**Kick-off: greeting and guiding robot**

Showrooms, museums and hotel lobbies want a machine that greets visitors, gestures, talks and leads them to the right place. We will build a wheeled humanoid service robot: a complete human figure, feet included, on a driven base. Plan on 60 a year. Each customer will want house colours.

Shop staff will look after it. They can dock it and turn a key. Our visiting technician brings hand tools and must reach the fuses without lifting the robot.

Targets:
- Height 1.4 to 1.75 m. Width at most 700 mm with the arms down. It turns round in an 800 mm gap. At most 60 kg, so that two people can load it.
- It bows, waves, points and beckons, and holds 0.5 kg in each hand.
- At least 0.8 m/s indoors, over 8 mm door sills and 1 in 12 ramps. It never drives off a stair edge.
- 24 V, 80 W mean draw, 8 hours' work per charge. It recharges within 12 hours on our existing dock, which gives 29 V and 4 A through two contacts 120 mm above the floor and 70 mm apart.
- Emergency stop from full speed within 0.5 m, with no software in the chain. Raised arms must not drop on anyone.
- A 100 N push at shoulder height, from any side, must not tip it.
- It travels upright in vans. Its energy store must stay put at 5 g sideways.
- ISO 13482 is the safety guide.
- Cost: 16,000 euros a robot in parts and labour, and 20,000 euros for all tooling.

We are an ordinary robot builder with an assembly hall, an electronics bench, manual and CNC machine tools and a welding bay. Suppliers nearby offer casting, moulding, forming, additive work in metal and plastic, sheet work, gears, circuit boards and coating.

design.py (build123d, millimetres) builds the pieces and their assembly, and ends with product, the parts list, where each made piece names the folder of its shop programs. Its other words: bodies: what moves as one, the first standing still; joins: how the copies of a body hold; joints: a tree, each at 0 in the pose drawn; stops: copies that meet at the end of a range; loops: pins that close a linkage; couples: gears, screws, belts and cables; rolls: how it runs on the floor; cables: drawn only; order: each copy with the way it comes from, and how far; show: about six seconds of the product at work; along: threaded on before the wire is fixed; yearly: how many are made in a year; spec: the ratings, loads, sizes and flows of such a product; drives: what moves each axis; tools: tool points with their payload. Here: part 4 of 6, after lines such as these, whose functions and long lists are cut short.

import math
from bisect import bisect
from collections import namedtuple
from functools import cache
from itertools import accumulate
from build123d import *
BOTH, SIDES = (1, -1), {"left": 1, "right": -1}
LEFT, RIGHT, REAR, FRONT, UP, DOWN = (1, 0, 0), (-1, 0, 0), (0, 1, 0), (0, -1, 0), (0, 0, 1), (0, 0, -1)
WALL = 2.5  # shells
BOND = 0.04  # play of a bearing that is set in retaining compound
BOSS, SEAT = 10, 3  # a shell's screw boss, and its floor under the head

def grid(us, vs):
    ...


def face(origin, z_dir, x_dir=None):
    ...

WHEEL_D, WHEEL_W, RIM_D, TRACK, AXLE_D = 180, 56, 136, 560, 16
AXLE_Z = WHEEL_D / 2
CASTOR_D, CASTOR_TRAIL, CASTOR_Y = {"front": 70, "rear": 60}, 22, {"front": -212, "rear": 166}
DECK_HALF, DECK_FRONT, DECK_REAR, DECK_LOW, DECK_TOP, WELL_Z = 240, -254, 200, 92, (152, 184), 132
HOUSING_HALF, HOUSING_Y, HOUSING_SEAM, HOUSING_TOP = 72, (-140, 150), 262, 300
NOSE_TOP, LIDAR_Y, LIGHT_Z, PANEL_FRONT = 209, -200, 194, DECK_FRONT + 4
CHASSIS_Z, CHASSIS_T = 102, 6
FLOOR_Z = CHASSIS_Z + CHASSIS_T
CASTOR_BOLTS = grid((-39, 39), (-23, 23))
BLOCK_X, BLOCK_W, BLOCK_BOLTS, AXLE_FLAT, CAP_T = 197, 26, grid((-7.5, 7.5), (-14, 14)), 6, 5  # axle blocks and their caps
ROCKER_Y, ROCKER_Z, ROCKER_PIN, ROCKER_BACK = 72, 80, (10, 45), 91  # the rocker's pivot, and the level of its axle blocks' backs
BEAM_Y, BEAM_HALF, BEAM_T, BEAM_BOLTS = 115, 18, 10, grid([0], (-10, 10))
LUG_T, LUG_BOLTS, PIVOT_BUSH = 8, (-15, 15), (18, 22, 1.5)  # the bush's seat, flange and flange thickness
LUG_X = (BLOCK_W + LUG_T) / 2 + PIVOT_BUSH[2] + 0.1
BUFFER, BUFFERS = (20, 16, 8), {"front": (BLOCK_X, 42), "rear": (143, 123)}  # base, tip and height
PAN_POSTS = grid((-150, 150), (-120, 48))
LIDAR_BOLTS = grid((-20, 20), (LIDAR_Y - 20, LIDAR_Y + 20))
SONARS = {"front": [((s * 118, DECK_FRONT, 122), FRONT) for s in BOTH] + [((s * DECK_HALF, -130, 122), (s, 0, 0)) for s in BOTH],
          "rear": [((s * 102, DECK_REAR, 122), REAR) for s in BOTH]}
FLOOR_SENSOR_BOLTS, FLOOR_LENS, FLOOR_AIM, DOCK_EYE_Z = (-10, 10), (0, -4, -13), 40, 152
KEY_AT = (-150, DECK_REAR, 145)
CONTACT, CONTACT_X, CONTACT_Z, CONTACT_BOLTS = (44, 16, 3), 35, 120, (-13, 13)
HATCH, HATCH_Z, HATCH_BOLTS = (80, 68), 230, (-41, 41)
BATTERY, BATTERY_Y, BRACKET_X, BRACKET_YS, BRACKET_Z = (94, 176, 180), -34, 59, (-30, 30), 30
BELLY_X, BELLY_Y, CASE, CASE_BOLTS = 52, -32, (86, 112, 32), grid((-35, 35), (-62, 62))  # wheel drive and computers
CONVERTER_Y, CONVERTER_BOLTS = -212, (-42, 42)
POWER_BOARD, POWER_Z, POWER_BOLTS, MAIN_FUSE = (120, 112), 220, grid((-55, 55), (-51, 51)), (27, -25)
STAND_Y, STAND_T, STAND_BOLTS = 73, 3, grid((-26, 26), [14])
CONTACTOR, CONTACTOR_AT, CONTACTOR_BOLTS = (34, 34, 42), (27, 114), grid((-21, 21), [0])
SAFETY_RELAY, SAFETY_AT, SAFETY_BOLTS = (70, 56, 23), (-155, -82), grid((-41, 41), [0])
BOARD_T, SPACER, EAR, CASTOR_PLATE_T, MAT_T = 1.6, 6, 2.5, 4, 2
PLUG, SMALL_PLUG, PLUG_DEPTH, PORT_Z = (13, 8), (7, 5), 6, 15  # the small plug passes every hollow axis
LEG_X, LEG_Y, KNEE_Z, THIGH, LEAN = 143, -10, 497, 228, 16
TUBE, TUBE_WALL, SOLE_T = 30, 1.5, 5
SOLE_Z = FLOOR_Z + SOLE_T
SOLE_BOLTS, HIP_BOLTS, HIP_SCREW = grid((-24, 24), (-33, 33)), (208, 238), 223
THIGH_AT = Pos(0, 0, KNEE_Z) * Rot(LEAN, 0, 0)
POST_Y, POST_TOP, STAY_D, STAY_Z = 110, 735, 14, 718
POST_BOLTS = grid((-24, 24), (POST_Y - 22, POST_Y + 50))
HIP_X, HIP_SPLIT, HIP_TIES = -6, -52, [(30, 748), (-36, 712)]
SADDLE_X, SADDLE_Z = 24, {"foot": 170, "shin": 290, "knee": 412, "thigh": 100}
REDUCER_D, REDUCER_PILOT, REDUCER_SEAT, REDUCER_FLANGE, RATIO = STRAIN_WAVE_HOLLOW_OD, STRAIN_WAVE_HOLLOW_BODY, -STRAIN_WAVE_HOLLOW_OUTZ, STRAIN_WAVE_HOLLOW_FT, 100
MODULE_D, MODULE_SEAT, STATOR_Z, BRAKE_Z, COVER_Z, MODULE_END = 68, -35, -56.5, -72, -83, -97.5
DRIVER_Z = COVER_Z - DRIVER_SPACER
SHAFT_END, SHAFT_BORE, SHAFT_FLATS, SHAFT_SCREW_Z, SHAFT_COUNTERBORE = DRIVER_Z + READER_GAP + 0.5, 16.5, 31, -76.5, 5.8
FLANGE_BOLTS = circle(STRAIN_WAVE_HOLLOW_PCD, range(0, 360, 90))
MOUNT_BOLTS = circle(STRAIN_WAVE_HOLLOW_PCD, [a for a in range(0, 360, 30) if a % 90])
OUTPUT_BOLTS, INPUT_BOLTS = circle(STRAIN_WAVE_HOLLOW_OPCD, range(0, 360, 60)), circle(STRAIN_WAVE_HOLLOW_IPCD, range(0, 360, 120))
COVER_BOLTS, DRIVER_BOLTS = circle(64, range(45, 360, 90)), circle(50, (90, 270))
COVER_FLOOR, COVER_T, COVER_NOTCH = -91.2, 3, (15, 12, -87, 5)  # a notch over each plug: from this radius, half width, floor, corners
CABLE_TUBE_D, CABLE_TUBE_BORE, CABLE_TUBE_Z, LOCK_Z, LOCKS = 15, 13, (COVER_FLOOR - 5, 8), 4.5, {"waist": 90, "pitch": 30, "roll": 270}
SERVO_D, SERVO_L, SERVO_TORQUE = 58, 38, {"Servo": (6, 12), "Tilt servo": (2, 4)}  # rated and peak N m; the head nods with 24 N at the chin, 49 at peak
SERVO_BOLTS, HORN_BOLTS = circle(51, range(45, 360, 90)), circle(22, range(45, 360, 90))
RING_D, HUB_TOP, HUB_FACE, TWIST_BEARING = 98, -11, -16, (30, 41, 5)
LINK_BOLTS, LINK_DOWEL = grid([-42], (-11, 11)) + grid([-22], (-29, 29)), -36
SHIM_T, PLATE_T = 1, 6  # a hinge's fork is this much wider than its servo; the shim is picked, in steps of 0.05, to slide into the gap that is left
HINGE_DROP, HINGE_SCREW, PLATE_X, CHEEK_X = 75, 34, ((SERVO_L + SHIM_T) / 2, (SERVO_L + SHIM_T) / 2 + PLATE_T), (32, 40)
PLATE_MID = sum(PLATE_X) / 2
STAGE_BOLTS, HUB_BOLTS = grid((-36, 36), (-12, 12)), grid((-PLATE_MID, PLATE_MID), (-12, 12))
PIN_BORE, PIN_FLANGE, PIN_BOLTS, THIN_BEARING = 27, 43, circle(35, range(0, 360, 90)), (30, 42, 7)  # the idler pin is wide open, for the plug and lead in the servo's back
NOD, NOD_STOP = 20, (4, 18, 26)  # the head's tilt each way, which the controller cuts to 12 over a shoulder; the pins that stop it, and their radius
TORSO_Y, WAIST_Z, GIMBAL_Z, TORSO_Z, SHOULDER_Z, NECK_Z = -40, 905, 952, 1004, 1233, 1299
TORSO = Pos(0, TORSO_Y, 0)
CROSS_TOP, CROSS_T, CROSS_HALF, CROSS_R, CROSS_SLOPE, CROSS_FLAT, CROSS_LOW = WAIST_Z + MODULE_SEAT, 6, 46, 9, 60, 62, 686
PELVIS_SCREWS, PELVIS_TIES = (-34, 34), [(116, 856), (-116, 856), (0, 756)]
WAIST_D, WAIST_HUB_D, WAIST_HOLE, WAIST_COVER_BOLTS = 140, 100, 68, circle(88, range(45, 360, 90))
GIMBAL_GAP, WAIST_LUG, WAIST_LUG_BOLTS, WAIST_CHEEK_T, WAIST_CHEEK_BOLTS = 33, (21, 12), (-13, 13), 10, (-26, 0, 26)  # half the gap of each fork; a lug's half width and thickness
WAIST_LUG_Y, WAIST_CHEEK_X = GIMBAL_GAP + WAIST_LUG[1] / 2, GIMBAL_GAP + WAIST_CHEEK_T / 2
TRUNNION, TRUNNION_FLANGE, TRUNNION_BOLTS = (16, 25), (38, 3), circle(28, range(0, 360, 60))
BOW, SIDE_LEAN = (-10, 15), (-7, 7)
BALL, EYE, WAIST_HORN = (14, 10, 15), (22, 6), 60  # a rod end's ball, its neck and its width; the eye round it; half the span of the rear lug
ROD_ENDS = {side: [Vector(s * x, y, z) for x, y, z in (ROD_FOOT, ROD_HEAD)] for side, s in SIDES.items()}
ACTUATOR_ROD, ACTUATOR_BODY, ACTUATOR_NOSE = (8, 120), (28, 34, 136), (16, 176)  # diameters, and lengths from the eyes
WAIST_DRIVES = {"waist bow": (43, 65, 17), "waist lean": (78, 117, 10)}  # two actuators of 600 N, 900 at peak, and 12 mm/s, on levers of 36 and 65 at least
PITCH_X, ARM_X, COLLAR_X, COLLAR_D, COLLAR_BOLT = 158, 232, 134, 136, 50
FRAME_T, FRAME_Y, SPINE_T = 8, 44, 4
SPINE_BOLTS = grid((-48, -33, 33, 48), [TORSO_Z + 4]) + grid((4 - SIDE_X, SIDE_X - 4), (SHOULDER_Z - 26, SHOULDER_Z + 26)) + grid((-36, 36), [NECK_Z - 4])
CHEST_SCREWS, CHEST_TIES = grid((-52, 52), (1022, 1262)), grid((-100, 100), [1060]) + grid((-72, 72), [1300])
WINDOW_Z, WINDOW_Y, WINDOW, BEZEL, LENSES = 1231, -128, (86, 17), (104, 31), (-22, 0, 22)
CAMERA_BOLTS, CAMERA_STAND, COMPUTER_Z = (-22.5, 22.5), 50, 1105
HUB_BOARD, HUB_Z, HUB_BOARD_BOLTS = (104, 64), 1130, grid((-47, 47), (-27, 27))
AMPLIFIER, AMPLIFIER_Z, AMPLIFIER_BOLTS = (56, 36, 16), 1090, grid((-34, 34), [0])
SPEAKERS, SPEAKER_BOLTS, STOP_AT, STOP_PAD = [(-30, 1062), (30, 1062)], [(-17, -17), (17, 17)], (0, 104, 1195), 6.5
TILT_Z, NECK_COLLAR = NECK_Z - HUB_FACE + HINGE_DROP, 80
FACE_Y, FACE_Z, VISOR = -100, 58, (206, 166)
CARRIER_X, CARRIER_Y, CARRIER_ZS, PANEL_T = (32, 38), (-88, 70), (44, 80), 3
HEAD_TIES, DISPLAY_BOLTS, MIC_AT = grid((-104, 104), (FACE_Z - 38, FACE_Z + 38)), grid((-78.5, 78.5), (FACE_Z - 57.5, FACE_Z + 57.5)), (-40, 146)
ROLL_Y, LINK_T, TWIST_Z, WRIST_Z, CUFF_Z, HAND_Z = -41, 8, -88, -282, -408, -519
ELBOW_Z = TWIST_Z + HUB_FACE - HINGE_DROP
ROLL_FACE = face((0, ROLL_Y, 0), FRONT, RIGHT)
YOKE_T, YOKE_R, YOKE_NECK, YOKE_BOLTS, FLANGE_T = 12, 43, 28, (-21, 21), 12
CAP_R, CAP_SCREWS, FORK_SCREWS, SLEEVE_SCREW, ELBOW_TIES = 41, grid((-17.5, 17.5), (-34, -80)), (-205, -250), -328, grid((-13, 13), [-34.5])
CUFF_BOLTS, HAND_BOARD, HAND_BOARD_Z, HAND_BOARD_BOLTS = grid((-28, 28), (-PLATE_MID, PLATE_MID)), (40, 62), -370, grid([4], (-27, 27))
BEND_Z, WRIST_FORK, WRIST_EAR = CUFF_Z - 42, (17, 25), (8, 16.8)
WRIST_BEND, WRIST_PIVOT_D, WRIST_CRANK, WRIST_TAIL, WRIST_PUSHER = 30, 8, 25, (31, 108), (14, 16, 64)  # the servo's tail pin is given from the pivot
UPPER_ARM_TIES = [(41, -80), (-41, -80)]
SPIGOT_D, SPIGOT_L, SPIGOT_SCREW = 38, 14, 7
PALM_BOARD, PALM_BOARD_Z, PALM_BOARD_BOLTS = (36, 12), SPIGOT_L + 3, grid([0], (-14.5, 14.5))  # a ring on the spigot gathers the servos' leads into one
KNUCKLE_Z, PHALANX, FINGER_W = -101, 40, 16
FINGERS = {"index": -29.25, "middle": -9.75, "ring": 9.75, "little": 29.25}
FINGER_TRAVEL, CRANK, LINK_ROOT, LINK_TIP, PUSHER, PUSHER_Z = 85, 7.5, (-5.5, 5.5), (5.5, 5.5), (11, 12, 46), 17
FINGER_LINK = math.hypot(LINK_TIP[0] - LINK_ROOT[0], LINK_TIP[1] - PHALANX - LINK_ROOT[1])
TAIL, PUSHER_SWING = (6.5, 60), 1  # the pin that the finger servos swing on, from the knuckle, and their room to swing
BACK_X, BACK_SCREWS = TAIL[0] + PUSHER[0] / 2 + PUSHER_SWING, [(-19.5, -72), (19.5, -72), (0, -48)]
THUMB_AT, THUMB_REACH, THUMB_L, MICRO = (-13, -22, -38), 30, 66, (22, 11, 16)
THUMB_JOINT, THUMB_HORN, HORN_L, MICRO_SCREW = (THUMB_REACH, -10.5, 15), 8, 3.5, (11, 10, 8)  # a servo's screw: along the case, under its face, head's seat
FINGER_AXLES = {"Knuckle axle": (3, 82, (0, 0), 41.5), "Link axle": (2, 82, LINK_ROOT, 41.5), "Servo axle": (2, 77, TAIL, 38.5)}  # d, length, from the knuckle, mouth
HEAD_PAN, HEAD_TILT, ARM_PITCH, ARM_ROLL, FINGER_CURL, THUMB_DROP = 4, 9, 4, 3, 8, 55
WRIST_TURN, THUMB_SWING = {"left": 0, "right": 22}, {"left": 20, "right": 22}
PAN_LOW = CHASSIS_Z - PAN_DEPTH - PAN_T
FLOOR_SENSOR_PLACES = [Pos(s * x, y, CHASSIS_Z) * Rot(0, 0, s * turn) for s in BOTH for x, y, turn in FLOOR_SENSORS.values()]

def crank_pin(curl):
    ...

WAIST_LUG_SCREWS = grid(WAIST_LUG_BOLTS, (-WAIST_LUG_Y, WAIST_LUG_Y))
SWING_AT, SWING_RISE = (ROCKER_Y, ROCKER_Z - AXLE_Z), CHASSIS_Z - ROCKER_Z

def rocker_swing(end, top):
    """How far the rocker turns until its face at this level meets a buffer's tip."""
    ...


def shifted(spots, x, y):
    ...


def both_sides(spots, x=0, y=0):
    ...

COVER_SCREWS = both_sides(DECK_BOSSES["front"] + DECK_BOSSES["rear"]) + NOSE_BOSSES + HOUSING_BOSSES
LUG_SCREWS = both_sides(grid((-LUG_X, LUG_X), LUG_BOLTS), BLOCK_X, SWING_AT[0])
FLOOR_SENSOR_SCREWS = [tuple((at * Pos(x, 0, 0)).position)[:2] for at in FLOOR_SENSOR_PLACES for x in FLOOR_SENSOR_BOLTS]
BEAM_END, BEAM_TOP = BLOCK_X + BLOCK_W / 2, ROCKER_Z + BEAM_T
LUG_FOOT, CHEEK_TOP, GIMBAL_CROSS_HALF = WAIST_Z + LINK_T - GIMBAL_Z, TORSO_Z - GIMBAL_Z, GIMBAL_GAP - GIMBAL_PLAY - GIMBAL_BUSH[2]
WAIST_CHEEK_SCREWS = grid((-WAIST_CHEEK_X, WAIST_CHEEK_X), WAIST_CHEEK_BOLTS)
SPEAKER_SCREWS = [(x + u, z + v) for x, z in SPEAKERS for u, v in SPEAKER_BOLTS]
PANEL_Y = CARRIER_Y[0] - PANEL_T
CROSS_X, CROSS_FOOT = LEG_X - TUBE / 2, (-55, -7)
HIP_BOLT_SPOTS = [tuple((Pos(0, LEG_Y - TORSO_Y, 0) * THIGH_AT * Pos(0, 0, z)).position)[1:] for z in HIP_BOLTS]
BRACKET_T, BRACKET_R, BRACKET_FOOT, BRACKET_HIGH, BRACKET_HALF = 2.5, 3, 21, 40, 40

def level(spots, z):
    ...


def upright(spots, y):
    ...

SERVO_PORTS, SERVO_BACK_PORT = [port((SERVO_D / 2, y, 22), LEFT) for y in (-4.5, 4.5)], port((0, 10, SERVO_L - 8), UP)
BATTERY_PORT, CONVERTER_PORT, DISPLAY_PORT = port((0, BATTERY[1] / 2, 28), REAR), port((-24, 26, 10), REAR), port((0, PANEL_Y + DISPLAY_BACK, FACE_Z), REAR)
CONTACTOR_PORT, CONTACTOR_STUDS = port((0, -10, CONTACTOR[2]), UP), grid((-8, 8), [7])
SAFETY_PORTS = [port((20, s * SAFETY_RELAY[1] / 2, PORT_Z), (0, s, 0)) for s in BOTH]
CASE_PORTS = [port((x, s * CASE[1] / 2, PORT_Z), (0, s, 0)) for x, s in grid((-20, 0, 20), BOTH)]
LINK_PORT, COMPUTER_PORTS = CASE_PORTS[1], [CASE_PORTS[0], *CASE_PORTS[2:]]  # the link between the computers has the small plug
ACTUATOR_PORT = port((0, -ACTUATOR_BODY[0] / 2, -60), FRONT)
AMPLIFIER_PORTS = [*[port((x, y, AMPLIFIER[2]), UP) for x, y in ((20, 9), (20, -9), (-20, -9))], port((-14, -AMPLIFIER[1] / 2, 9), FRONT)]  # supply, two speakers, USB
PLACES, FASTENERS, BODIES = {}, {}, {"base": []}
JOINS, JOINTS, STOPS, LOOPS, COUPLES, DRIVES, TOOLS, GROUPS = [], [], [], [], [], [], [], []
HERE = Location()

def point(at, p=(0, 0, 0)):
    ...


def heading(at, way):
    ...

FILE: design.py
class Bench:
    """Steps of assembly. at is the frame that places and directions are given in; body is what the copies move with."""

    def __init__(self, at, body, steps=None):
        self.at, self.body, self.steps = at, body, [] if steps is None else steps

    def on(self, at, body=None):
        return Bench(at, body or self.body, self.steps)

    def copy(self, piece, where=HERE, body=None):
        PLACES.setdefault(piece, []).append(self.at * where)
        name = f"{piece}-{len(PLACES[piece])}"
        BODIES.setdefault(body or self.body, []).append(name)
        return name

    def step(self, names, way=None, travel=40):
        """way: where the copies come from, or a list of moves from their place outward."""
        if isinstance(way, list):
            self.steps.append({"put": names, "path": [[round(v * Vector(move).length, 4) for v in heading(self.at, move)] for move in way]})
        else:
            self.steps.append({"put": names, "from": heading(self.at, way), "travel": travel} if way else {"put": names})
        return names

    def put(self, piece, way=None, travel=40, where=HERE, **joins):
        name, = self.step([self.copy(piece, where)], way, travel)
        JOINS.extend([name, other, kind] for kind, other in joins.items())
        return name

    def take(self, group, name, way, travel=60):
        GROUPS.append({"group": name, "steps": group.steps})
        self.step(["@" + name], way, travel)

    def screws(self, d, length, spots, way, standard="ISO4762", travel=0):
        size = f"{d}x{length}" if standard == "TAPPING" else f"M{d}x{length}"
        piece = {"ISO4762": "Cap", "ISO10642": "Countersunk", "ISO7380": "Button", "ISO4026": "Set", "TAPPING": "Tapping"}[standard] + " screw " + size
        FASTENERS[piece] = {"bought": f"{standard} {size}", "finish": "blackened steel"}
        return self.step([self.copy(piece, face(at, way)) for at in spots], way, travel or length + 8)

    def lock_tube(self, axis, travel=35):
        """The screw grips the tube wherever its bearing has set it."""
        self.on(self.at * Rot(0, 0, LOCKS[axis])).screws(3, 6, [((CABLE_TUBE_D - BOND) / 2 + 6, 0, LOCK_Z)], LEFT, "ISO4026", travel)

    def pin(self, d, length, middle, way=REAR, **joins):
        FASTENERS[f"Pin {d}x{length}"] = {"bought": f"ISO2338 {d}x{length}"}
        return self.put(f"Pin {d}x{length}", way, length + 8, face(middle, way) * Pos(0, 0, -length / 2), **joins)

    def bearing(self, kind, where, inner_body, outer_body, way):
        return self.step([self.copy(f"{kind} bearing inner", where, inner_body), self.copy(f"{kind} bearing outer", where, outer_body)], way, 15)

    def plugs(self, unit, ports, kind="Plug"):
        piece, k = unit.rsplit("-", 1)
        for where in ports:
            self.on(PLACES[piece][int(k) - 1] * where).put(kind, UP, PLUG_DEPTH + 1, press=unit)

    def ties(self, spots, y=0):
        self.screws(2.9, 9.5, upright(spots, y + SEAT), REAR, "TAPPING")

    def board(self, piece, bolts, way=UP, travel=20):
        self.step([self.copy("Board spacer", Pos(x, y, 0)) for x, y in bolts], way, travel)
        self.put(piece, way, travel, Pos(0, 0, SPACER))
        self.screws(3, 12, level(bolts, SPACER + BOARD_T), UP, travel=travel)


def joint(name, on, moves, at, axis, span=None, kind="hinge"):
    JOINTS.append({"name": name, "type": kind, "on": on, "moves": moves, "at": point(at), "axis": heading(at, axis), **({"range": list(span)} if span else {})})


def drive(name, by, rated, peak, speed, brake=False):
    DRIVES.append({"joint": name, "by": list(by), "rated": rated, "peak": peak, "speed": speed, "brake": brake})


def joint_module(line, name, at, output_at, fixed, moving, speed, sense=1):
    """Builds a strain wave module aside, and bolts it into its ring."""
    m, rotor_body = Bench(at, fixed), name + " rotor"
    r, out = m.on(at, rotor_body), m.on(output_at, moving)
    housing, seated = m.put("Motor housing"), Pos(0, 0, REDUCER_SEAT)
    _, output, wave = m.step([m.copy("Reducer housing", seated), out.copy("Reducer output", seated), r.copy("Reducer input", seated)], UP)
    m.screws(3, 12, level(FLANGE_BOLTS, REDUCER_SEAT + REDUCER_FLANGE), UP)
    stator = m.put("Motor stator", DOWN, glue=housing)
    shaft = r.put("Rotor shaft", DOWN)
    r.screws(3, 25, level(INPUT_BOLTS, SHAFT_SCREW_Z), DOWN)
    rotor = r.put("Motor rotor", DOWN, glue=shaft)
    r.put("Rotor encoder ring", DOWN, glue=shaft)
    m.step([m.copy("Brake body"), r.copy("Brake disc")], DOWN)
    m.step([m.copy("Driver spacer", Pos(x, y, DRIVER_Z)) for x, y in DRIVER_BOLTS], DOWN, 15)
    m.put("Joint driver", DOWN, 15, Pos(0, 0, DRIVER_Z) * Rot(180, 0, 0))  # the motor is plugged in while the board lies open
    m.screws(2, 8, level(DRIVER_BOLTS, DRIVER_Z - BOARD_T), DOWN)
    c = Bench(at, fixed)
    cover, turning = c.put("Module cover"), c.on(output_at, moving)
    inner, outer = c.bearing("Tube", Pos(0, 0, COVER_FLOOR - 5), moving, fixed, UP)
    tube = turning.put("Cable tube", UP, glue=inner)
    turning.put("Output encoder ring", UP, 110, glue=tube)
    turning.put("Tube grommet", DOWN, 15, face((0, 0, CABLE_TUBE_Z[0]), DOWN), press=tube)
    m.take(c, name + " module cover", DOWN, 110)
    m.screws(2, 30, level(COVER_BOLTS, COVER_FLOOR - COVER_T), DOWN)
    JOINS.append([outer, cover, "glue"])
    line.on(at).take(m, name + " module", UP, 90)
    line.on(at, fixed).screws(3, 30, level(MOUNT_BOLTS, REDUCER_SEAT + REDUCER_FLANGE), UP)
    joint(rotor_body, fixed, rotor_body, at, (0, 0, sense))
    COUPLES.append({"follows": rotor_body, "drive": name, "ratio": -RATIO, "between": [wave, output], "unit": True})
    drive(name, (stator, rotor), 17, 23, speed, brake=True)  # 0.12 N m per A x 100 x 65 %, at the driver's 2.2 A, and 3 A at peak


def twist_stage(name, at, fixed, moving, speed, angle=0):
    """A servo on its housing, with the bearing trapped between them."""
    t, turn = Bench(at, fixed), Rot(0, 0, -90)
    housing = t.put("Twist housing")
    _, outer = t.bearing("Twist", Pos(0, 0, -TWIST_BEARING[2]), moving, fixed, UP)
    case, output = t.step([t.copy("Servo case", turn), t.copy("Servo output", turn * Rot(0, 0, angle), moving)], UP)
    t.plugs(case, SERVO_PORTS, "Bus plug")
    drive(name, (case, output), *SERVO_TORQUE["Servo"], speed)
    t.screws(3, 16, level(SERVO_BOLTS, -10), DOWN, "ISO10642")
    JOINS.append([outer, housing, "glue"])
    return t


def twist_hub(line, name, piece, pair_at):
    """The hub with a pair of plates standing on it; its screws clamp the bearing's inner ring to the servo's output."""
    h = Bench(line.at, line.body)
    h.put("Hub grommet", DOWN, 20, face((0, 0, HUB_TOP), DOWN), press=h.put("Twist hub"))
    plates = h.step([h.on(pair_at).copy(piece, Rot(0, 0, a)) for a in (0, 180)], DOWN)
    h.screws(3, 12, level(HUB_BOLTS, HUB_TOP), UP, "ISO10642")
    line.take(h, name + " hub", DOWN)
    line.screws(3, 16, level(HORN_BOLTS, HUB_TOP), DOWN, travel=140)
    return plates


def hinge_stage(line, name, plates, moving, kind, cheek, cheek_x, cheek_turn, speed, angle=0, back_ports=()):
    """A servo and its shim between two plates, and a fork on its output and on an idler pin."""
    servo, idler, fork = face((PLATE_X[0], 0, 0), RIGHT, UP), face((PLATE_X[0] - SERVO_L, 0, 0), LEFT, UP), line.on(line.at * Rot(angle, 0, 0), moving)
    case, output = line.step([line.copy(kind + " case", servo), fork.copy(kind + " output", servo)], [(-SHIM_T / 2, 0, 0), (0, 0, -70)])
    line.on(line.at * servo * SERVO_PORTS[0]).put("Bus plug", [(0, 0, PLUG_DEPTH + 1), (60, 0, 0)], press=case)
    line.plugs(case, back_ports, "Bus plug")
    drive(name, (case, output), *SERVO_TORQUE[kind], speed)
    line.screws(3, 12, [(PLATE_X[1], y, z) for y, z in SERVO_BOLTS], LEFT, "ISO10642")
    line.put("Hinge shim", DOWN, 70)
    line.screws(3, 12, [(-PLATE_X[1], y, z) for y, z in SERVO_BOLTS], RIGHT, "ISO10642")
    inner, outer = line.bearing("Thin", idler * Pos(0, 0, -THIN_BEARING[2]), moving, line.body, RIGHT)
    JOINS.append([outer, plates[1], "glue"])
    fork.put("Hinge spacer", LEFT, where=servo)
    fork.put("Hinge pin", RIGHT, where=idler, glue=inner)
    cheeks = []
    for s, length, bolts in ((1, 25, HORN_BOLTS), (-1, cheek_x[1] - cheek_x[0] + 6, PIN_BOLTS)):
        cheeks.append(fork.put(cheek, (s, 0, 0), 20, Pos(s * sum(cheek_x) / 2, 0, 0) * cheek_turn))
        fork.screws(3, length, [(s * cheek_x[1], y, z) for y, z in bolts], (s, 0, 0))
    return cheeks


LEGS = {side: Pos(s * LEG_X, LEG_Y, 0) for side, s in SIDES.items()}
WAIST_AT, PAN_AT, NECK_AT = TORSO * Pos(0, 0, WAIST_Z), TORSO * Pos(0, 0, NECK_Z) * Rot(180, 0, 0), TORSO * Pos(0, 0, TILT_Z) * Rot(0, 0, -HEAD_PAN)
HEAD_AT = NECK_AT * Rot(HEAD_TILT, 0, 0)
PITCH_AT = {side: TORSO * face((s * PITCH_X, 0, SHOULDER_Z), (s, 0, 0), REAR) for side, s in SIDES.items()}
SHOULDERS = {side: TORSO * Pos(s * ARM_X, 0, SHOULDER_Z) * Rot(-ARM_PITCH, 0, 0) for side, s in SIDES.items()}
YOKES = {side: SHOULDERS[side] * Rot(0, 90 - 90 * s, 0) for side, s in SIDES.items()}
ARMS = {side: SHOULDERS[side] * Rot(0, -s * ARM_ROLL, 0) for side, s in SIDES.items()}
WRISTS = {side: ARMS[side] * Rot(0, 0, -s * WRIST_TURN[side]) for side, s in SIDES.items()}
CUFFS = {side: WRISTS[side] * Rot(0, 0, 90 - 90 * s) for side, s in SIDES.items()}
HANDS = {side: wrist * Pos(0, 0, HAND_Z) for side, wrist in WRISTS.items()}
PALM_BOARDS = {side: HANDS[side] * Pos(0, 0, PALM_BOARD_Z) * Rot(0, 0, 90 - 90 * s) for side, s in SIDES.items()}
THUMB_BASES = {side: HANDS[side] * Pos(s * THUMB_AT[0], *THUMB_AT[1:]) * Rot(0, 0, -s * (90 + THUMB_SWING[side])) for side, s in SIDES.items()}
POWER_BOARD_AT = face((0, STAND_Y + STAND_T, POWER_Z), REAR, RIGHT)
HUB_BOARD_AT = TORSO * face((0, FRAME_Y, HUB_Z), FRONT, LEFT)
GIMBAL_AT, AMPLIFIER_AT = TORSO * Pos(0, 0, GIMBAL_Z), TORSO * face((0, -FRAME_Y, AMPLIFIER_Z), REAR, RIGHT)

ACTUATORS = {side: TORSO * face(head, head - foot, Vector(REAR).cross(head - foot)) for side, (foot, head) in ROD_ENDS.items()}
HAND_BOARD_FACE = face((0, PLATE_X[0], HAND_BOARD_Z), FRONT, LEFT)


def build_wheel(side):
    s, wheel = SIDES[side], side + " wheel"
    a = Bench(Pos(s * BLOCK_X, 0, AXLE_Z), "rocker")
    a.pin(*ROCKER_PIN, (0, *SWING_AT), LEFT, press=a.put("Axle block"))
    for k in BOTH:
        b = Bench(a.at * Pos(k * LUG_X, *SWING_AT), "base")
        b.put("Pivot bush", (-k, 0, 0), 15, face((-k * LUG_T / 2, 0, 0), (-k, 0, 0)), press=b.put("Pivot lug"))
        a.take(b, f"{side} {'outer' if k == s else 'inner'} lug", (k, 0, 0), 15)
    w = a.on(face((s * TRACK / 2, 0, AXLE_Z), (s, 0, 0), DOWN))
    stator, rotor, _ = w.step([w.copy("Hub motor stator"), w.copy("Hub motor rotor", body=wheel), w.copy("Tyre", body=wheel)], UP, 50)
    a.put("Axle cap", DOWN, 20)
    a.screws(5, 20, level(BLOCK_BOLTS, -AXLE_FLAT - CAP_T), DOWN)
    joint(wheel, "rocker", wheel, w.at, (0, 0, s))
    drive(wheel, (stator, rotor), 6, 15, 640, brake=True)
    return a


def fit_castor(line, end, piece, top):
    c, fork, hub = line.on(Pos(0, CASTOR_Y[end], 0) * Rot(0, 0, 180)), f"{end} castor", (0, -CASTOR_TRAIL, CASTOR_D[end] / 2)
    wheels = [c.copy(piece + " wheel", face(hub, (-s, 0, 0)), f"{fork} {side} wheel") for side, s in SIDES.items()]
    c.step([c.copy(piece + " plate"), c.copy(piece + " fork", body=fork), *wheels], DOWN)
    c.screws(6, 10 if end == "front" else 16, level(CASTOR_BOLTS, top - CASTOR_PLATE_T), DOWN, "ISO7380")
    joint(fork, line.body, fork, c.at * Pos(0, 0, top - 15), UP)
    for side in SIDES:
        joint(f"{fork} {side} wheel", fork, f"{fork} {side} wheel", c.at * Pos(*hub), RIGHT)


def fit_rocker(line):
    front, rear, *_ = line.step([line.copy("Rocker buffer", Pos(x, y, CHASSIS_Z)) for x, y in both_sides(BUFFERS.values())], DOWN, 15)
    r = Bench(HERE, "rocker")
    beam = r.put("Rocker beam")
    for side in SIDES:
        r.take(build_wheel(side), side + " wheel unit", DOWN)
    r.screws(6, 20, level(both_sides(BEAM_BOLTS, BLOCK_X, BEAM_Y), BEAM_TOP), UP, "ISO7380")
    fit_castor(r, "rear", "Rear castor", ROCKER_Z)
    line.take(r, "rocker", DOWN, 100)
    line.screws(4, 12, level(LUG_SCREWS, FLOOR_Z), UP, "ISO10642")
    down, up = -rocker_swing("rear", BEAM_TOP), rocker_swing("front", ROCKER_BACK)
    joint("rocker", "base", "rocker", Pos(0, ROCKER_Y, ROCKER_Z), RIGHT, (down, up))
    STOPS.extend([{"joint": "rocker", "at": down, "between": [beam, rear]}, {"joint": "rocker", "at": up, "between": ["Axle block-1", front]}])
    JOINTS[-1]["holds_by"] = "load"


def fit_computer(line, way, where, ports):
    computer = line.put("Computer", way, where=where)
    line.plugs(computer, ports)
    line.plugs(computer, [LINK_PORT], "Small plug")


def fit_chassis(line):
    line.put("Battery mat", UP, where=Pos(0, BATTERY_Y, FLOOR_Z), glue=line.put("Chassis"))
    line.step([line.copy("Floor sensor", at) for at in FLOOR_SENSOR_PLACES], DOWN)
    line.screws(3, 16, level(FLOOR_SENSOR_SCREWS, CHASSIS_Z - 12), DOWN)
    fit_rocker(line)
    fit_castor(line, "front", "Castor", CHASSIS_Z)
    line.plugs(line.put("Wheel drive", DOWN, where=Pos(BELLY_X, BELLY_Y, CHASSIS_Z) * Rot(180, 0, 0)), CASE_PORTS[:5])
    fit_computer(line, DOWN, Pos(-BELLY_X, BELLY_Y, CHASSIS_Z) * Rot(180, 0, 0), COMPUTER_PORTS)
    line.screws(4, 8, level(both_sides(CASE_BOLTS, BELLY_X, BELLY_Y), CHASSIS_Z - EAR), DOWN)
    line.plugs(line.put("Converter", UP, where=Pos(0, CONVERTER_Y, FLOOR_Z)), [CONVERTER_PORT])
    line.screws(4, 8, [(x, CONVERTER_Y, FLOOR_Z + EAR) for x in CONVERTER_BOLTS], UP)
    line.plugs(line.put("Safety relay", DOWN, where=Pos(*SAFETY_AT, CHASSIS_Z) * Rot(180, 0, 0)), SAFETY_PORTS)
    line.screws(4, 8, level(shifted(SAFETY_BOLTS, *SAFETY_AT), CHASSIS_Z - EAR), DOWN)
    line.plugs(line.put("Battery", UP, where=Pos(0, BATTERY_Y, FLOOR_Z + MAT_T)), [BATTERY_PORT])
    for a in (0, 180):
        b = line.on(Pos(0, BATTERY_Y, FLOOR_Z) * Rot(0, 0, a))
        b.put("Battery bracket", LEFT, where=Pos(BATTERY[0] / 2, 0, 0))
        b.screws(4, 8, [(BRACKET_X, y, BRACKET_T) for y in BRACKET_YS], UP)
        b.screws(4, 8, [(BATTERY[0] / 2 + BRACKET_T, y, BRACKET_Z) for y in BRACKET_YS], LEFT)
    line.put("Board stand", UP, where=Pos(0, STAND_Y, FLOOR_Z))
    line.screws(4, 8, level(shifted(STAND_BOLTS, 0, STAND_Y), FLOOR_Z + STAND_T), UP)
    for x, y in both_sides([CONTACTOR_AT]):
        line.plugs(line.put("Contactor", UP, where=Pos(x, y, FLOOR_Z)), [CONTACTOR_PORT])
    line.screws(3, 8, level(both_sides(CONTACTOR_BOLTS, *CONTACTOR_AT), FLOOR_Z + EAR), UP)
    line.on(POWER_BOARD_AT).board("Power board", POWER_BOLTS)


def fit_halves(line, name, z, where=HERE):
    rear = line.put(name + " rear", REAR, 70, where)
    line.screws(2.9, 9.5, [(0, TUBE / 2 + SEAT, z)], REAR, "TAPPING")
    front = line.put(name + " front", FRONT, 90, where)
    line.ties(grid((-SADDLE_X, SADDLE_X), [z]))
    return front, rear


def fit_legs(line):
    # Ankle, knee and hip are shaped as joints, but a rigid frame runs through them
    legs, pelvis = Bench(TORSO, "base"), line.on(TORSO)
    legs.put("Crossmember")
    for side, s in SIDES.items():
        w = Bench(LEGS[side], "base")
        shin = w.put("Shin tube", UP, weld=w.put("Sole plate"))
        thigh = w.put("Thigh tube", UP, where=THIGH_AT, weld=shin)
        w.put("Hip stay", REAR, weld=thigh)
        for z in HIP_BOLTS:
            w.put("Tube spacer", LEFT, where=THIGH_AT * face((-TUBE / 2, 0, z), LEFT), weld=thigh)
        legs.take(w, side + " leg frame", (s, 0, 0))
        legs.screws(6, 45, [(s * (CROSS_X + TUBE), y, z) for y, z in HIP_BOLT_SPOTS], (s, 0, 0))
        legs.step([legs.copy("Nut M6", face((s * (CROSS_X - CROSS_T), y, z), (-s, 0, 0))) for y, z in HIP_BOLT_SPOTS], (-s, 0, 0), 20)
    line.take(legs, "legs", UP)  # the play of the sole bolts takes up 2 either way in the crossmember's width
    for leg in map(line.on, LEGS.values()):
        leg.screws(8, 25, level(SOLE_BOLTS, SOLE_Z), UP)
        leg.step([leg.copy("Nut M8", face(spot, DOWN, REAR)) for spot in level(SOLE_BOLTS, CHASSIS_Z)], DOWN, 20)
        leg.put("Grommet", DOWN, 20, Pos(0, 0, CHASSIS_Z), press="Chassis-1")
    joint_module(line, "waist", WAIST_AT, WAIST_AT, "base", "waist", 45)
    pelvis.put("Pelvis rear", REAR, 110)
    pelvis.screws(3, 8, [(x, CROSS_HALF + SEAT, CROSS_TOP - CROSS_T / 2) for x in PELVIS_SCREWS], REAR)
    f = Bench(TORSO, "base")
    front = f.put("Pelvis front")
    for side in SIDES:
        f.put(f"{side.title()} pelvis trim", FRONT, 140, glue=front)
    pelvis.take(f, "pelvis face", FRONT, 120)
    pelvis.ties(PELVIS_TIES)
    for side, s in SIDES.items():
        leg, name = line.on(LEGS[side]), side.title()
        upper = line.on(leg.at * THIGH_AT)
        hip = leg.put(name + " hip front", FRONT, 120)
        upper.screws(2.9, 9.5, [(0, -TUBE / 2 - SEAT, HIP_SCREW)], FRONT, "TAPPING")
        leg.put(name + " hip rear", REAR, 170)
        leg.ties([(s * x, z) for x, z in HIP_TIES], HIP_SPLIT)
        upper.put("Hip ring", FRONT, 14, face((s * HIP_X, 0, THIGH), FRONT, LEFT), glue=hip)
        fit_halves(upper, name + " thigh", SADDLE_Z["thigh"], THIGH_AT.inverse())
        fit_halves(leg, "Shin", SADDLE_Z["shin"])
        fit_halves(leg, name + " knee", SADDLE_Z["knee"])
        for foot, a, way in zip(fit_halves(leg, "Foot", SADDLE_Z["foot"]), (0, 180), (FRONT, REAR)):
            leg.put("Ankle ring", way, 70, Rot(0, 0, a), glue=foot)
        w = Bench(leg.at, "base")
        plate = w.put("Post plate")
        post = w.put("Post tube", UP, weld=plate)
        w.put("Tube spacer", REAR, where=face((0, POST_Y - TUBE / 2, STAY_Z), REAR), weld=post)
        for k in BOTH:
            JOINS.append([w.put("Post gusset", REAR, 70, Pos(k * 11, 0, 0), weld=post), plate, "weld"])
        leg.take(w, side + " post", REAR, 130)
        leg.screws(6, 12, level(POST_BOLTS, SOLE_Z), UP)
        leg.screws(6, 40, [(0, POST_Y + TUBE / 2, STAY_Z)], REAR)
        leg.put("Post plug", UP, 20, Pos(0, POST_Y, POST_TOP), press=post)


def deck_quarter(side, end):
    q = Bench(HERE, "base")
    deck = q.put(f"{side.title()} {end} deck")
    for at, way in SONARS[end]:
        if at[0] * SIDES[side] > 0:
            q.put("Sonar", way, 25, face(at, way), glue=deck)
    return q, deck


def close_base(line):
    for side, s in SIDES.items():
        q, deck = deck_quarter(side, "front")
        q.put("Toe plate", UP, where=Pos(s * LEG_X, LEG_Y, WELL_Z), glue=deck)
        line.take(q, side + " front deck", FRONT, 280)
        q, deck = deck_quarter(side, "rear")
        q.put("Dock receiver", REAR, 20, face((s * CONTACT_X, DECK_REAR, DOCK_EYE_Z), REAR), glue=deck)
        c = q.on(Pos(s * CONTACT_X, DECK_REAR, CONTACT_Z))
        c.put("Charging contact", REAR, 10)
        c.screws(3, 12, [(x, CONTACT[2], 0) for x in CONTACT_BOLTS], REAR, "ISO10642")  # the inner one is the stud for the lead's ring lug
        c.step([c.copy("Nut M3", face((x, -WALL, 0), FRONT)) for x in CONTACT_BOLTS], FRONT, 10)
        if s * KEY_AT[0] > 0:
            q.put("Key switch", REAR, 25, face(KEY_AT, REAR, LEFT))
            q.put("Key switch nut", [(0, -14, 0), (0, 0, -70)], where=Pos(0, -WALL, 0) * face(KEY_AT, FRONT))
        line.take(q, side + " rear deck", REAR, 220)
    housing, hatch_screws = line.put("Centre housing", [(0, 0, BATTERY[2] + 15), (0, -320, 0)]), shifted(grid([0], HATCH_BOLTS), 0, HATCH_Z)
    for at in upright(hatch_screws, HOUSING_Y[1]):
        line.put("Insert", REAR, 10, face(at, REAR), press=housing)
    line.put("Service hatch", REAR, 10)
    line.screws(3, 8, upright(hatch_screws, HOUSING_Y[1] + WALL), REAR, "ISO7380")
    n = Bench(HERE, "base")
    n.put("Status light", FRONT, 15, Pos(0, PANEL_FRONT, LIGHT_Z), glue=n.put("Nose"))
    n.put("Lidar", UP, where=Pos(0, LIDAR_Y, NOSE_TOP))
    n.screws(3, 8, level(LIDAR_BOLTS, NOSE_TOP - WALL), DOWN)
    line.take(n, "nose", UP, 130)
    line.screws(2.9, 16, level(COVER_SCREWS, CHASSIS_Z), DOWN, "TAPPING")
    line.step([line.copy("Pan standoff", Pos(x, y, CHASSIS_Z)) for x, y in PAN_POSTS], DOWN, 15)
    line.put("Belly pan", DOWN, 110)
    line.screws(4, 8, level(PAN_POSTS, PAN_LOW), DOWN, "ISO7380")


def fit_trunnions(fork, ways, thick):
    for way in ways:
        t = fork.on(GIMBAL_AT * face(Vector(way) * (GIMBAL_GAP + thick), way, Vector(UP).cross(Vector(way))))
        t.put("Trunnion", UP, 30)
        t.screws(3, 10, level(TRUNNION_BOLTS, TRUNNION_FLANGE[1]), UP)


def fit_waist(line):
    waist, y = line.on(WAIST_AT, "waist"), Bench(WAIST_AT, "waist")
    y.put("Waist hub")
    y.put("Waist cover", UP)
    y.screws(3, 8, level(WAIST_COVER_BOLTS, LINK_T + WALL), UP, "ISO7380")
    for piece, s in (("Front waist lug", -1), ("Rear waist lug", 1)):
        y.on(GIMBAL_AT).put(piece, UP, 20, Pos(0, s * WAIST_LUG_Y, 0))
    y.screws(5, 20, level(WAIST_LUG_SCREWS, 0), DOWN, "ISO10642")
    waist.take(y, "waist yoke", UP)
    waist.screws(3, 12, level(OUTPUT_BOLTS, LINK_T), UP)
    waist.lock_tube("waist", WAIST_D / 2)
    c = Bench(GIMBAL_AT, "waist cross")
    cross = c.put("Waist cross")
    for way in (LEFT, RIGHT, FRONT, REAR):
        c.put("Gimbal bush", way, 15, face(Vector(way) * GIMBAL_CROSS_HALF, way), press=cross)
    waist.take(c, "waist cross", UP)
    fit_trunnions(waist, (FRONT, REAR), WAIST_LUG[1])
    f = Bench(TORSO, "torso")
    f.put("Torso floor")
    f.step([f.copy("Waist cheek", Pos(s * WAIST_CHEEK_X, 0, GIMBAL_Z)) for s in BOTH], DOWN)
    f.screws(5, 20, level(WAIST_CHEEK_SCREWS, TORSO_Z + FRAME_T), UP)
    waist.take(f, "waist fork", UP)
    fit_trunnions(line.on(TORSO, "torso"), (LEFT, RIGHT), WAIST_CHEEK_T)
    joint("waist", "base", "waist", WAIST_AT, UP, (-45, 45))
    joint("waist lean", "waist", "waist cross", GIMBAL_AT, REAR, SIDE_LEAN)
    joint("waist bow", "waist cross", "torso", GIMBAL_AT, LEFT, BOW)


def actuator_span(bow, lean):
    foot, head = [end - (0, 0, GIMBAL_Z) for end in ROD_ENDS["left"]]
    return ((Rot(0, lean, 0) * Rot(bow, 0, 0) * Pos(head)).position - foot).length


def fit_actuator(t, side, axis, other):
    """The two together bow the torso; against each other they lean it."""
    s, (foot, head), name, span = SIDES[side], ROD_ENDS[side], side + " waist", actuator_span(0, 0)
    unit, pusher, horn = t.on(ACTUATORS[side], name + " actuator"), t.on(ACTUATORS[side] * Pos(0, 0, -span), name + " rod"), t.on(TORSO, "waist")
    case, push_rod, *_ = t.step([unit.copy("Waist actuator case"), pusher.copy("Waist actuator rod"), t.copy("Waist actuator ball", face(head, REAR)),
                                 horn.copy("Waist actuator ball", face(foot, LEFT))], [(s * 5, -5, 0), (0, -100, 0)])
    horn.screws(6, 30, [foot + (s * BALL[2] / 2, 0, 0)], (s, 0, 0))
    t.screws(6, 30, [(head.X, FRAME_Y + SPINE_T, head.Z)], REAR)
    t.put("Nut M6", FRONT, 20, face(head - (0, BALL[2] / 2, 0), FRONT))
    unit.plugs(case, [ACTUATOR_PORT], "Bus plug")
    strokes = [actuator_span(bow, lean) - span for bow, lean in grid(BOW, SIDE_LEAN)]
    joint(unit.body, "torso", unit.body, unit.at, DOWN, kind="ball")
    joint(pusher.body, unit.body, pusher.body, unit.at * Pos(0, 0, -ACTUATOR_BODY[2] - 20), DOWN, (min(strokes), max(strokes)), "slide")
    LOOPS.append({"between": ["waist", pusher.body], "at": point(TORSO, foot), "axis": list(LEFT), "type": "ball"})
    drive(axis, (case, push_rod), *WAIST_DRIVES[axis], brake=True)  # the brake is a screw that locks itself
    DRIVES[-1]["with"] = other


def fit_torso(line):
    t = line.on(TORSO, "torso")
    r, outside = Bench(TORSO, "torso"), FRAME_Y + SPINE_T
    r.put("Rear spine")
    r.on(HUB_BOARD_AT).board("Hub board", HUB_BOARD_BOLTS)
    r.step([r.copy("Speaker", face(at, REAR, LEFT)) for at in upright(SPEAKERS, outside)], REAR)
    r.screws(3, 6, upright(SPEAKER_SCREWS, outside + 2), REAR)
    for at in PITCH_AT.values():
        r.on(at).put("Shoulder plate", RIGHT)
    r.put("Neck plate", FRONT)
    r.screws(3, 10, upright(SPINE_BOLTS[4:], outside), REAR)
    t.take(r, "torso frame", UP)
    t.screws(3, 10, upright(SPINE_BOLTS[:4], outside), REAR)
    fit_actuator(t, "left", "waist bow", "waist lean")
    fit_actuator(t, "right", "waist lean", "waist bow")
    f = Bench(TORSO, "torso")
    f.put("Front spine")
    fit_computer(f, FRONT, face((0, -outside, COMPUTER_Z), FRONT, LEFT), COMPUTER_PORTS[1:])
    f.screws(4, 8, [(x, -outside - EAR, z + COMPUTER_Z) for x, z in CASE_BOLTS], FRONT)
    f.step([f.copy("Camera spacer", face((x, -outside, WINDOW_Z), FRONT)) for x in CAMERA_BOLTS], FRONT)
    f.put("Depth camera", FRONT, where=Pos(0, -outside - CAMERA_STAND, WINDOW_Z))
    f.screws(3, 60, [(x, -FRAME_Y, WINDOW_Z) for x in CAMERA_BOLTS], REAR)
    a = f.on(AMPLIFIER_AT)
    a.plugs(a.put("Amplifier", UP), AMPLIFIER_PORTS, "Small plug")
    a.screws(3, 6, level(AMPLIFIER_BOLTS, EAR), UP)
    t.take(f, "torso front", FRONT)
    t.screws(3, 10, upright(SPINE_BOLTS, -outside), FRONT)


def fit_neck(line):
    n = twist_stage("neck pan", PAN_AT, "torso", "neck", 90, HEAD_PAN)
    line.on(PAN_AT).take(n, "neck stage", DOWN)
    line.on(PAN_AT, "torso").screws(4, 12, level(STAGE_BOLTS, -5), DOWN)
    over = Rot(180, 0, 0)
    plates = twist_hub(line.on(PAN_AT * Rot(0, 0, HEAD_PAN), "neck"), "neck", "Hinge plate", NECK_AT * over)
    neck, (d, length, radius), ends = line.on(NECK_AT, "neck"), NOD_STOP, (-NOD - HEAD_TILT, NOD - HEAD_TILT)
    pins = [neck.pin(d, length, (s * (PLATE_X[0] + length / 2), 0, radius), (s, 0, 0), press=plate) for s, plate in zip(BOTH, plates)]
    cheeks = hinge_stage(neck.on(NECK_AT * over), "neck tilt", plates, "head", "Tilt servo", "Head cheek", CARRIER_X, over, 60, HEAD_TILT)
    for a in (0, 180):
        n = neck.on(NECK_AT * Rot(0, 0, a))
        n.put("Neck cover", FRONT, 60)
        n.screws(3, 8, [(s * PLATE_MID, -18 - SEAT, -HINGE_SCREW) for s in BOTH], FRONT)
    joint("neck pan", "torso", "neck", PAN_AT, UP, (-90 - HEAD_PAN, 90 - HEAD_PAN))
    joint("neck tilt", "neck", "head", HEAD_AT, LEFT, ends)
    STOPS.extend({"joint": "neck tilt", "at": end, "between": [cheeks[0], pins[0]]} for end in ends)


def close_chest(line):
    t, r, f = line.on(TORSO, "torso"), Bench(TORSO, "torso"), Bench(TORSO, "torso")
    r.put("Chest rear")
    r.put("Stop button", REAR, 50, face(STOP_AT, REAR, UP))
    r.put("Stop button nut", FRONT, 40, Pos(0, -STOP_PAD, 0) * face(STOP_AT, FRONT))
    t.take(r, "back", REAR, 120)
    t.screws(3, 8, upright(CHEST_SCREWS, FRAME_Y + SPINE_T + SEAT), REAR)
    front, window = f.put("Chest front"), Pos(0, WINDOW_Y, WINDOW_Z)
    for side in SIDES:
        f.put(f"{side.title()} chest trim", FRONT, 140, glue=front)
    f.put("Chest window", FRONT, 10, window, glue=f.put("Window bezel", FRONT, 25, window, glue=front))
    t.take(f, "chest", FRONT, 140)
    t.ties(CHEST_TIES)


def fit_head(line):
    h, xs = line.on(HEAD_AT, "head"), [s * sum(CARRIER_X) / 2 for s in BOTH]
    plate = h.put("Display plate", FRONT)
    h.screws(3, 10, upright(grid(xs, CARRIER_ZS), PANEL_Y), FRONT, "ISO10642")
    h.plugs(h.put("Display", FRONT), [DISPLAY_PORT], "Small plug")
    h.screws(3, 8, upright(DISPLAY_BOLTS, CARRIER_Y[0]), REAR)
    h.put("Face camera", FRONT, where=Pos(0, PANEL_Y, FACE_Z + 60), glue=plate)
    h.put("Microphone array", UP, where=Pos(0, *MIC_AT))
    h.screws(3, 8, [(x, MIC_AT[0], MIC_AT[1] + 2) for x in xs], UP)
    h.put("Head rear", REAR, 110)
    h.screws(3, 8, upright(grid(xs, CARRIER_ZS), CARRIER_Y[1] + SEAT), REAR)
    f = Bench(HEAD_AT, "head")
    rim = f.put("Visor rim")
    f.put("Visor", FRONT, glue=f.put("Face mask", REAR, glue=rim))
    f.put("Head front", REAR, glue=rim)
    h.take(f, "face", FRONT, 120)
    h.ties(HEAD_TIES)


def finger_pose(curl):
    """The link's and the tip's angle at this curl of the knuckle: where the link's circle meets the circle of the tip's lug."""
    middle, root, lug_r = (Rot(0, curl, 0) * Pos(0, 0, -PHALANX)).position, Vector(LINK_ROOT[0], 0, LINK_ROOT[1]), math.hypot(*LINK_TIP)
    span = root - middle
    lug_angle = math.atan2(span.X, span.Z) + math.acos((span.length ** 2 + lug_r ** 2 - FINGER_LINK ** 2) / (2 * span.length * lug_r))
    link = root - middle - Vector(math.sin(lug_angle), 0, math.cos(lug_angle)) * lug_r
    return math.degrees(math.atan2(link.X, link.Z)), math.degrees(lug_angle - math.atan2(*LINK_TIP))


def servo_span(curl):
    """From the crank's pin to the servo's tail pin."""
    return Vector(TAIL[0], 0, TAIL[1]) - crank_pin(curl)


def fit_finger(hand, name, at):
    link_angle, tip_angle = finger_pose(FINGER_CURL)
    span = servo_span(FINGER_CURL)
    lean = Rot(0, math.degrees(math.atan2(span.X, span.Z)), 0)
    root_at, rod_at, tail_at = at * Rot(0, FINGER_CURL, 0), at * Pos(crank_pin(FINGER_CURL)) * lean, at * Pos(TAIL[0], 0, TAIL[1]) * lean
    tip_at, link_at = root_at * Pos(0, 0, -PHALANX) * Rot(0, tip_angle - FINGER_CURL, 0), at * Pos(LINK_ROOT[0], 0, LINK_ROOT[1]) * Rot(0, link_angle, 0)
    f, lug_at = Bench(tip_at, name + " tip"), (LINK_TIP[0], 0, LINK_TIP[1])
    tip = f.put("Little finger tip" if "little" in name else "Finger tip")
    f.on(link_at, name + " link").put("Finger link", UP, 15)
    f.pin(2, 8, lug_at, glue=tip)
    root, pusher = f.on(root_at, name), f.on(rod_at, name + " rod")
    segment = root.put("Finger root", (-0.22, 0, 1), 70)
    root.pin(2, 16, (0, 0, -PHALANX), glue=segment)
    case, push_rod = pusher.step([f.on(tail_at, name + " servo").copy("Finger servo case", Pos(0, 0, PUSHER_Z - TAIL[1])), pusher.copy("Finger servo rod")], UP, 20)
    root.pin(2, 14, crank_pin(0), press=segment)
    hand.on(at).take(f, name + " finger", LEFT, 40)
    joint(name, hand.body, name, at, REAR, (-FINGER_CURL, FINGER_TRAVEL - FINGER_CURL))
    joint(name + " tip", name, name + " tip", tip_at, REAR)
    joint(name + " link", hand.body, name + " link", link_at, REAR)
    joint(name + " servo", hand.body, name + " servo", tail_at, REAR)
    joint(name + " rod", name + " servo", name + " rod", rod_at * Pos(0, 0, 25), DOWN, [servo_span(a).length - span.length for a in (0, FINGER_TRAVEL)], "slide")
    LOOPS.append({"between": [name + " link", name + " tip"], "at": point(tip_at, lug_at), "axis": heading(at, REAR)})
    LOOPS.append({"between": [name, name + " rod"], "at": point(rod_at), "axis": heading(at, REAR)})
    drive(name, (case, push_rod), 0.65, 0.9, 90, brake=True)  # 87 N at 12 mm/s, 120 N at peak, on the crank; the brake is a screw that locks itself

def build_hand(side):
    s, name, h = SIDES[side], side.title(), Bench(HANDS[side], side + " hand")
    palm = h.put(name + " palm")
    base = h.on(THUMB_BASES[side], side + " thumb base")
    swing, bend = face((s * THUMB_AT[0], *THUMB_AT[1:]), UP, REAR), face((s * THUMB_REACH, *THUMB_JOINT[1:]), FRONT, (-s, 0, 0))
    thumb = h.on(base.at * Pos(s * THUMB_REACH, 0, THUMB_JOINT[2]) * Rot(0, s * THUMB_DROP, 0), side + " thumb")
    case, horn = h.step([h.copy("Thumb servo case", swing), base.copy("Thumb servo horn")], [(0, 0, MICRO[2] + 1), (-s * 30, 0, 0)])
    h.screws(2, 6, [(s * (THUMB_AT[0] - MICRO_SCREW[2]), THUMB_AT[1] + MICRO_SCREW[0], THUMB_AT[2] - MICRO_SCREW[1])], (-s, 0, 0))
    drive(side + " thumb swing", (case, horn), 0.2, 0.5, 100)
    base.put(name + " thumb base", [(0, 0, 5), (s * 40, 0, 0)])
    base.screws(3, 8, [(0, 0, HORN_L + SEAT)], UP, travel=60)
    case, horn = base.step([base.copy("Thumb servo case", bend), thumb.copy("Thumb servo horn", face((0, THUMB_JOINT[1], 0), FRONT, LEFT))], FRONT, 20)
    base.screws(2, 6, [(s * (THUMB_REACH - MICRO_SCREW[0]), THUMB_JOINT[1] + MICRO_SCREW[1], THUMB_JOINT[2] + MICRO_SCREW[2])], UP)
    drive(side + " thumb bend", (case, horn), 0.2, 0.5, 100)
    thumb.put(name + " thumb", FRONT, 25)
    thumb.screws(3, 6, [(0, THUMB_JOINT[1] - HORN_L - 1.7, 0)], FRONT, "ISO7380")
    joint(side + " thumb swing", h.body, base.body, base.at, (0, 0, -s), (-THUMB_SWING[side], 110 - THUMB_SWING[side]))
    joint(side + " thumb bend", base.body, thumb.body, thumb.at, (0, s, 0), (-35, 30))
    for finger, y in FINGERS.items():
        fit_finger(h, f"{side} {finger}", h.at * Pos(0, y, KNUCKLE_Z) * Rot(0, 0, 90 - 90 * s))
    for axle, (_, length, (x, z), mouth) in FINGER_AXLES.items():
        h.put(axle, REAR, length + 8, face((s * x, mouth - 0.1, KNUCKLE_Z + z), FRONT))
    h.put(name + " hand back", (s, 0, 0), 20)
    h.screws(2.2, 6.5, [(s * (BACK_X + 2), y, z) for y, z in BACK_SCREWS], (s, 0, 0), "TAPPING")
    b = h.on(PALM_BOARDS[side])
    b.put("Palm board", UP, 20)  # the six servos are plugged in on the bench
    b.screws(2.2, 6.5, level(PALM_BOARD_BOLTS, BOARD_T), UP, "TAPPING")
    TOOLS.append({"on": palm, "at": point(h.at, (-s * 30, 0, KNUCKLE_Z)), "payload_kg": 0.5})
    return h


def wrist_span(bend):
    """From the crank's pin to the wrist servo's tail pin."""
    return Vector(WRIST_TAIL[0], 0, WRIST_TAIL[1]) - (Rot(0, bend, 0) * Pos(WRIST_CRANK, 0, 0)).position


def build_wrist(side):
    name, hand, c, span = side + " wrist", side + " hand", Bench(CUFFS[side], side + " cuff"), wrist_span(0)
    pivot, lean = c.at * Pos(0, 0, BEND_Z), Rot(0, math.degrees(math.atan2(span.X, span.Z)), 0)
    link, pusher, tail = c.on(pivot, hand), c.on(pivot * Pos(WRIST_CRANK, 0, 0) * lean, name + " rod"), c.on(pivot * Pos(WRIST_TAIL[0], 0, WRIST_TAIL[1]) * lean, name + " servo")
    crank = link.put("Wrist link", where=Pos(0, 0, -BEND_Z))
    for k in BOTH:
        link.put("Nut M4", [(0, -k * 5, 0), (0, 0, 25)], where=face((0, k * WRIST_EAR[0], 0), (0, k, 0), LEFT))
    cuff = c.put("Wrist cuff", UP)
    for k in BOTH:
        link.put("Wrist sleeve", (0, k, 0), 30, face((0, k * WRIST_EAR[1], 0), (0, k, 0)))
        link.screws(4, 20, [(0, k * (WRIST_EAR[1] + 10), 0)], (0, k, 0), "ISO7380")
    case, push_rod = c.step([tail.copy("Wrist servo case"), pusher.copy("Wrist servo rod")], UP, 125)
    c.on(tail.at).pin(3, 24, (0, 0, 0), glue=cuff)
    link.pin(3, 16, (WRIST_CRANK, 0, 0), glue=crank)
    joint(name + " bend", c.body, hand, pivot, REAR, (-WRIST_BEND, WRIST_BEND))
    joint(tail.body, c.body, tail.body, tail.at, REAR)
    joint(pusher.body, tail.body, pusher.body, pusher.at * Pos(0, 0, 60), DOWN, [wrist_span(a).length - span.length for a in (-WRIST_BEND, WRIST_BEND)], "slide")
    LOOPS.append({"between": [hand, pusher.body], "at": point(pusher.at), "axis": heading(pivot, REAR)})
    drive(name + " bend", (case, push_rod), 1.7, 2.3, 40, brake=True)  # 80 N, 110 at peak, on a lever of 21 at least; the brake is a screw that locks itself
    return c


def flange_at(side):
    return YOKES[side] * face((PITCH_X - ARM_X, 0, 0), LEFT, REAR)


def build_lower_arm(side):
    """From the arm link down to the hand, built aside so that a driver reaches both sides of the elbow."""
    at, s, (upper, elbow, fore, cuff) = ARMS[side], SIDES[side], [f"{side} {link}" for link in ("upper arm", "elbow", "forearm", "cuff")]
    twist_at, elbow_at, wrist_at = [at * Pos(0, 0, z) for z in (TWIST_Z, ELBOW_Z, WRIST_Z)]
    a = twist_stage(side + " arm twist", twist_at * Rot(0, 0, 90), upper, elbow, 120)
    a.pin(3, 10, (LINK_DOWEL, 0, 0.5), DOWN, press=a.on(at).put("Arm link", UP))
    a.screws(4, 16, level(LINK_BOLTS, -5), DOWN)
    e = a.on(elbow_at, elbow)
    plates = twist_hub(a.on(twist_at, elbow), elbow, "Hinge plate", elbow_at)
    cheeks = hinge_stage(e, side + " elbow", plates, fore, "Servo", "Elbow cheek", CHEEK_X, HERE, 120, back_ports=[SERVO_BACK_PORT])
    e.on(elbow_at, fore).put("Elbow grommet", RIGHT, 25, face((-CHEEK_X[1], 0, 0), RIGHT), press=cheeks[1])
    for piece, way in (("Elbow rear", REAR), ("Elbow front", FRONT)):
        e.put(piece, way, 60)
        e.screws(3, 8, [(x, way[1] * (18 + SEAT), HINGE_SCREW) for x in (-PLATE_MID, PLATE_MID)], way)
    e.screws(2.9, 9.5, upright(ELBOW_TIES, -SEAT), FRONT, "TAPPING")
    a.on(at, fore).put("Fork sleeve", DOWN, 110)
    w = twist_stage(side + " wrist", wrist_at, fore, cuff, 150, -s * WRIST_TURN[side])
    a.take(w, side + " wrist stage", DOWN)
    a.on(wrist_at, fore).screws(4, 16, level(STAGE_BOLTS, -5), DOWN)
    for turn in (0, 180):
        c = a.on(at * Rot(0, 0, turn), fore)
        c.put("Elbow cap", LEFT, 30)
        c.screws(3, 8, [(CHEEK_X[1] + SEAT, 0, z) for z in FORK_SCREWS], LEFT)
    low, hand = a.on(WRISTS[side], cuff), a.on(WRISTS[side], side + " hand")
    twist_hub(low.on(low.at * Pos(0, 0, WRIST_Z) * Rot(0, 0, 90)), side + " wrist", "Forearm rail", low.at)
    low.on(low.at * HAND_BOARD_FACE).board("Hand board", HAND_BOARD_BOLTS, [(0, 0, 2), (60, 0, 0)], 60)
    low.put("Forearm sleeve", DOWN, 120)
    for k in BOTH:
        low.screws(3, 8, [(0, k * (PLATE_X[1] + SEAT), SLEEVE_SCREW)], (0, k, 0))
    low.take(build_wrist(side), side + " wrist", DOWN, 90)  # its servo is plugged in through the sleeve's mouth, and the palm's lead is drawn through it
    low.screws(3, 12, level(CUFF_BOLTS, CUFF_Z - 6), DOWN)
    low.take(build_hand(side), side + " hand", DOWN, 30)  # the palm's lead has slack to be plugged in below the wrist link
    for way in (LEFT, RIGHT, FRONT, REAR):
        hand.screws(2.9, 9.5, [(way[0] * 22, way[1] * 22, HAND_Z + SPIGOT_SCREW)], way, "TAPPING")
    joint(side + " arm twist", upper, elbow, twist_at, (0, 0, s), (-135, 60))
    joint(side + " elbow", elbow, fore, elbow_at, RIGHT, (-45, 90))
    joint(side + " wrist", fore, cuff, wrist_at, (0, 0, s), (WRIST_TURN[side] - 90, WRIST_TURN[side] + 120))
    return a


def fit_arm(line, side):
    s, shoulder, upper = SIDES[side], side + " shoulder", side + " upper arm"
    collar = line.on(PITCH_AT[side], "torso")
    collar.put("Shoulder collar", UP)
    collar.screws(3, 8, [(0, k * COLLAR_BOLT, MODULE_SEAT + SEAT) for k in BOTH], UP)
    y, yoke, flange = Bench(flange_at(side), shoulder), line.on(YOKES[side], shoulder), line.on(flange_at(side), shoulder)
    y.put("Shoulder flange")
    y.on(yoke.at).put("Shoulder yoke", LEFT)
    y.screws(5, 25, [(0, v, 0) for v in YOKE_BOLTS], DOWN, "ISO10642")
    flange.take(y, side + " yoke", UP)
    flange.screws(3, 16, level(OUTPUT_BOLTS, FLANGE_T), UP)
    flange.lock_tube("pitch")
    joint_module(line, shoulder + " roll", yoke.at * ROLL_FACE, ARMS[side] * ROLL_FACE, shoulder, upper, 90, s)
    yoke.put("Shoulder cover", REAR, 100)
    for k in BOTH:
        yoke.screws(3, 12, [(0, 0, k * 48)], (0, 0, k), "ISO10642")
    arm = line.on(ARMS[side], upper)
    arm.take(build_lower_arm(side), side + " arm", FRONT, 120)
    arm.screws(3, 12, upright(OUTPUT_BOLTS, ROLL_Y - LINK_T), FRONT)
    arm.on(arm.at * ROLL_FACE).lock_tube("roll")
    arm.put("Upper arm front", FRONT, 70)
    arm.screws(3, 8, upright(CAP_SCREWS, ROLL_Y - LINK_T - SEAT), FRONT, "ISO7380")
    arm.put("Upper arm rear", REAR, 70)
    arm.ties(UPPER_ARM_TIES)
    joint(shoulder + " pitch", "torso", shoulder, PITCH_AT[side], (0, 0, -s), (-40 - ARM_PITCH, 180 - ARM_PITCH))
    joint(shoulder + " roll", shoulder, upper, SHOULDERS[side] * Pos(0, ROLL_Y, 0), (0, -s, 0), (-5 - ARM_ROLL, 90 - ARM_ROLL))


def assemble():
    line = Bench(HERE, "base")
    fit_chassis(line)
    fit_legs(line)
    close_base(line)
    fit_waist(line)
    fit_torso(line)
    for side, s in SIDES.items():
        joint_module(line, side + " shoulder pitch", PITCH_AT[side], flange_at(side), "torso", side + " shoulder", 90, -s)
    fit_neck(line)
    close_chest(line)
    fit_head(line)
    for side in SIDES:
        fit_arm(line, side)
    return GROUPS + line.steps


def from_the_base(body="base"):
    return [j for first in JOINTS if first["on"] == body for j in (first, *from_the_base(first["moves"]))]


ORDER = assemble()


# ---------------------------------------------------------------- harness

CHEST_PORT_Y, DRIVER_LEAD_Z = -FRAME_Y - SPINE_T - PORT_Z, DRIVER_Z - BOARD_T - 1.8


def cable(d, *runs):
    """runs: (body, frame, point, point, ...) along its way."""
    stops = [(body, Vector(point(at, p))) for body, at, *points in runs for p in points]
    legs = [(b[1] - a[1]).normalized() for a, b in zip(stops, stops[1:])]
    spans = [(b[1] - a[1]).length for a, b in zip(stops, stops[1:])]
    ways = [legs[0], *[(a * la + b * lb).normalized() for a, b, la, lb in zip(legs, legs[1:], spans, spans[1:])], legs[-1]]
    return {"d": d, "finish": "black rubber", "through": [[body, list(p), [round(v, 3) for v in way]] for (body, p), way in zip(stops, ways)]}
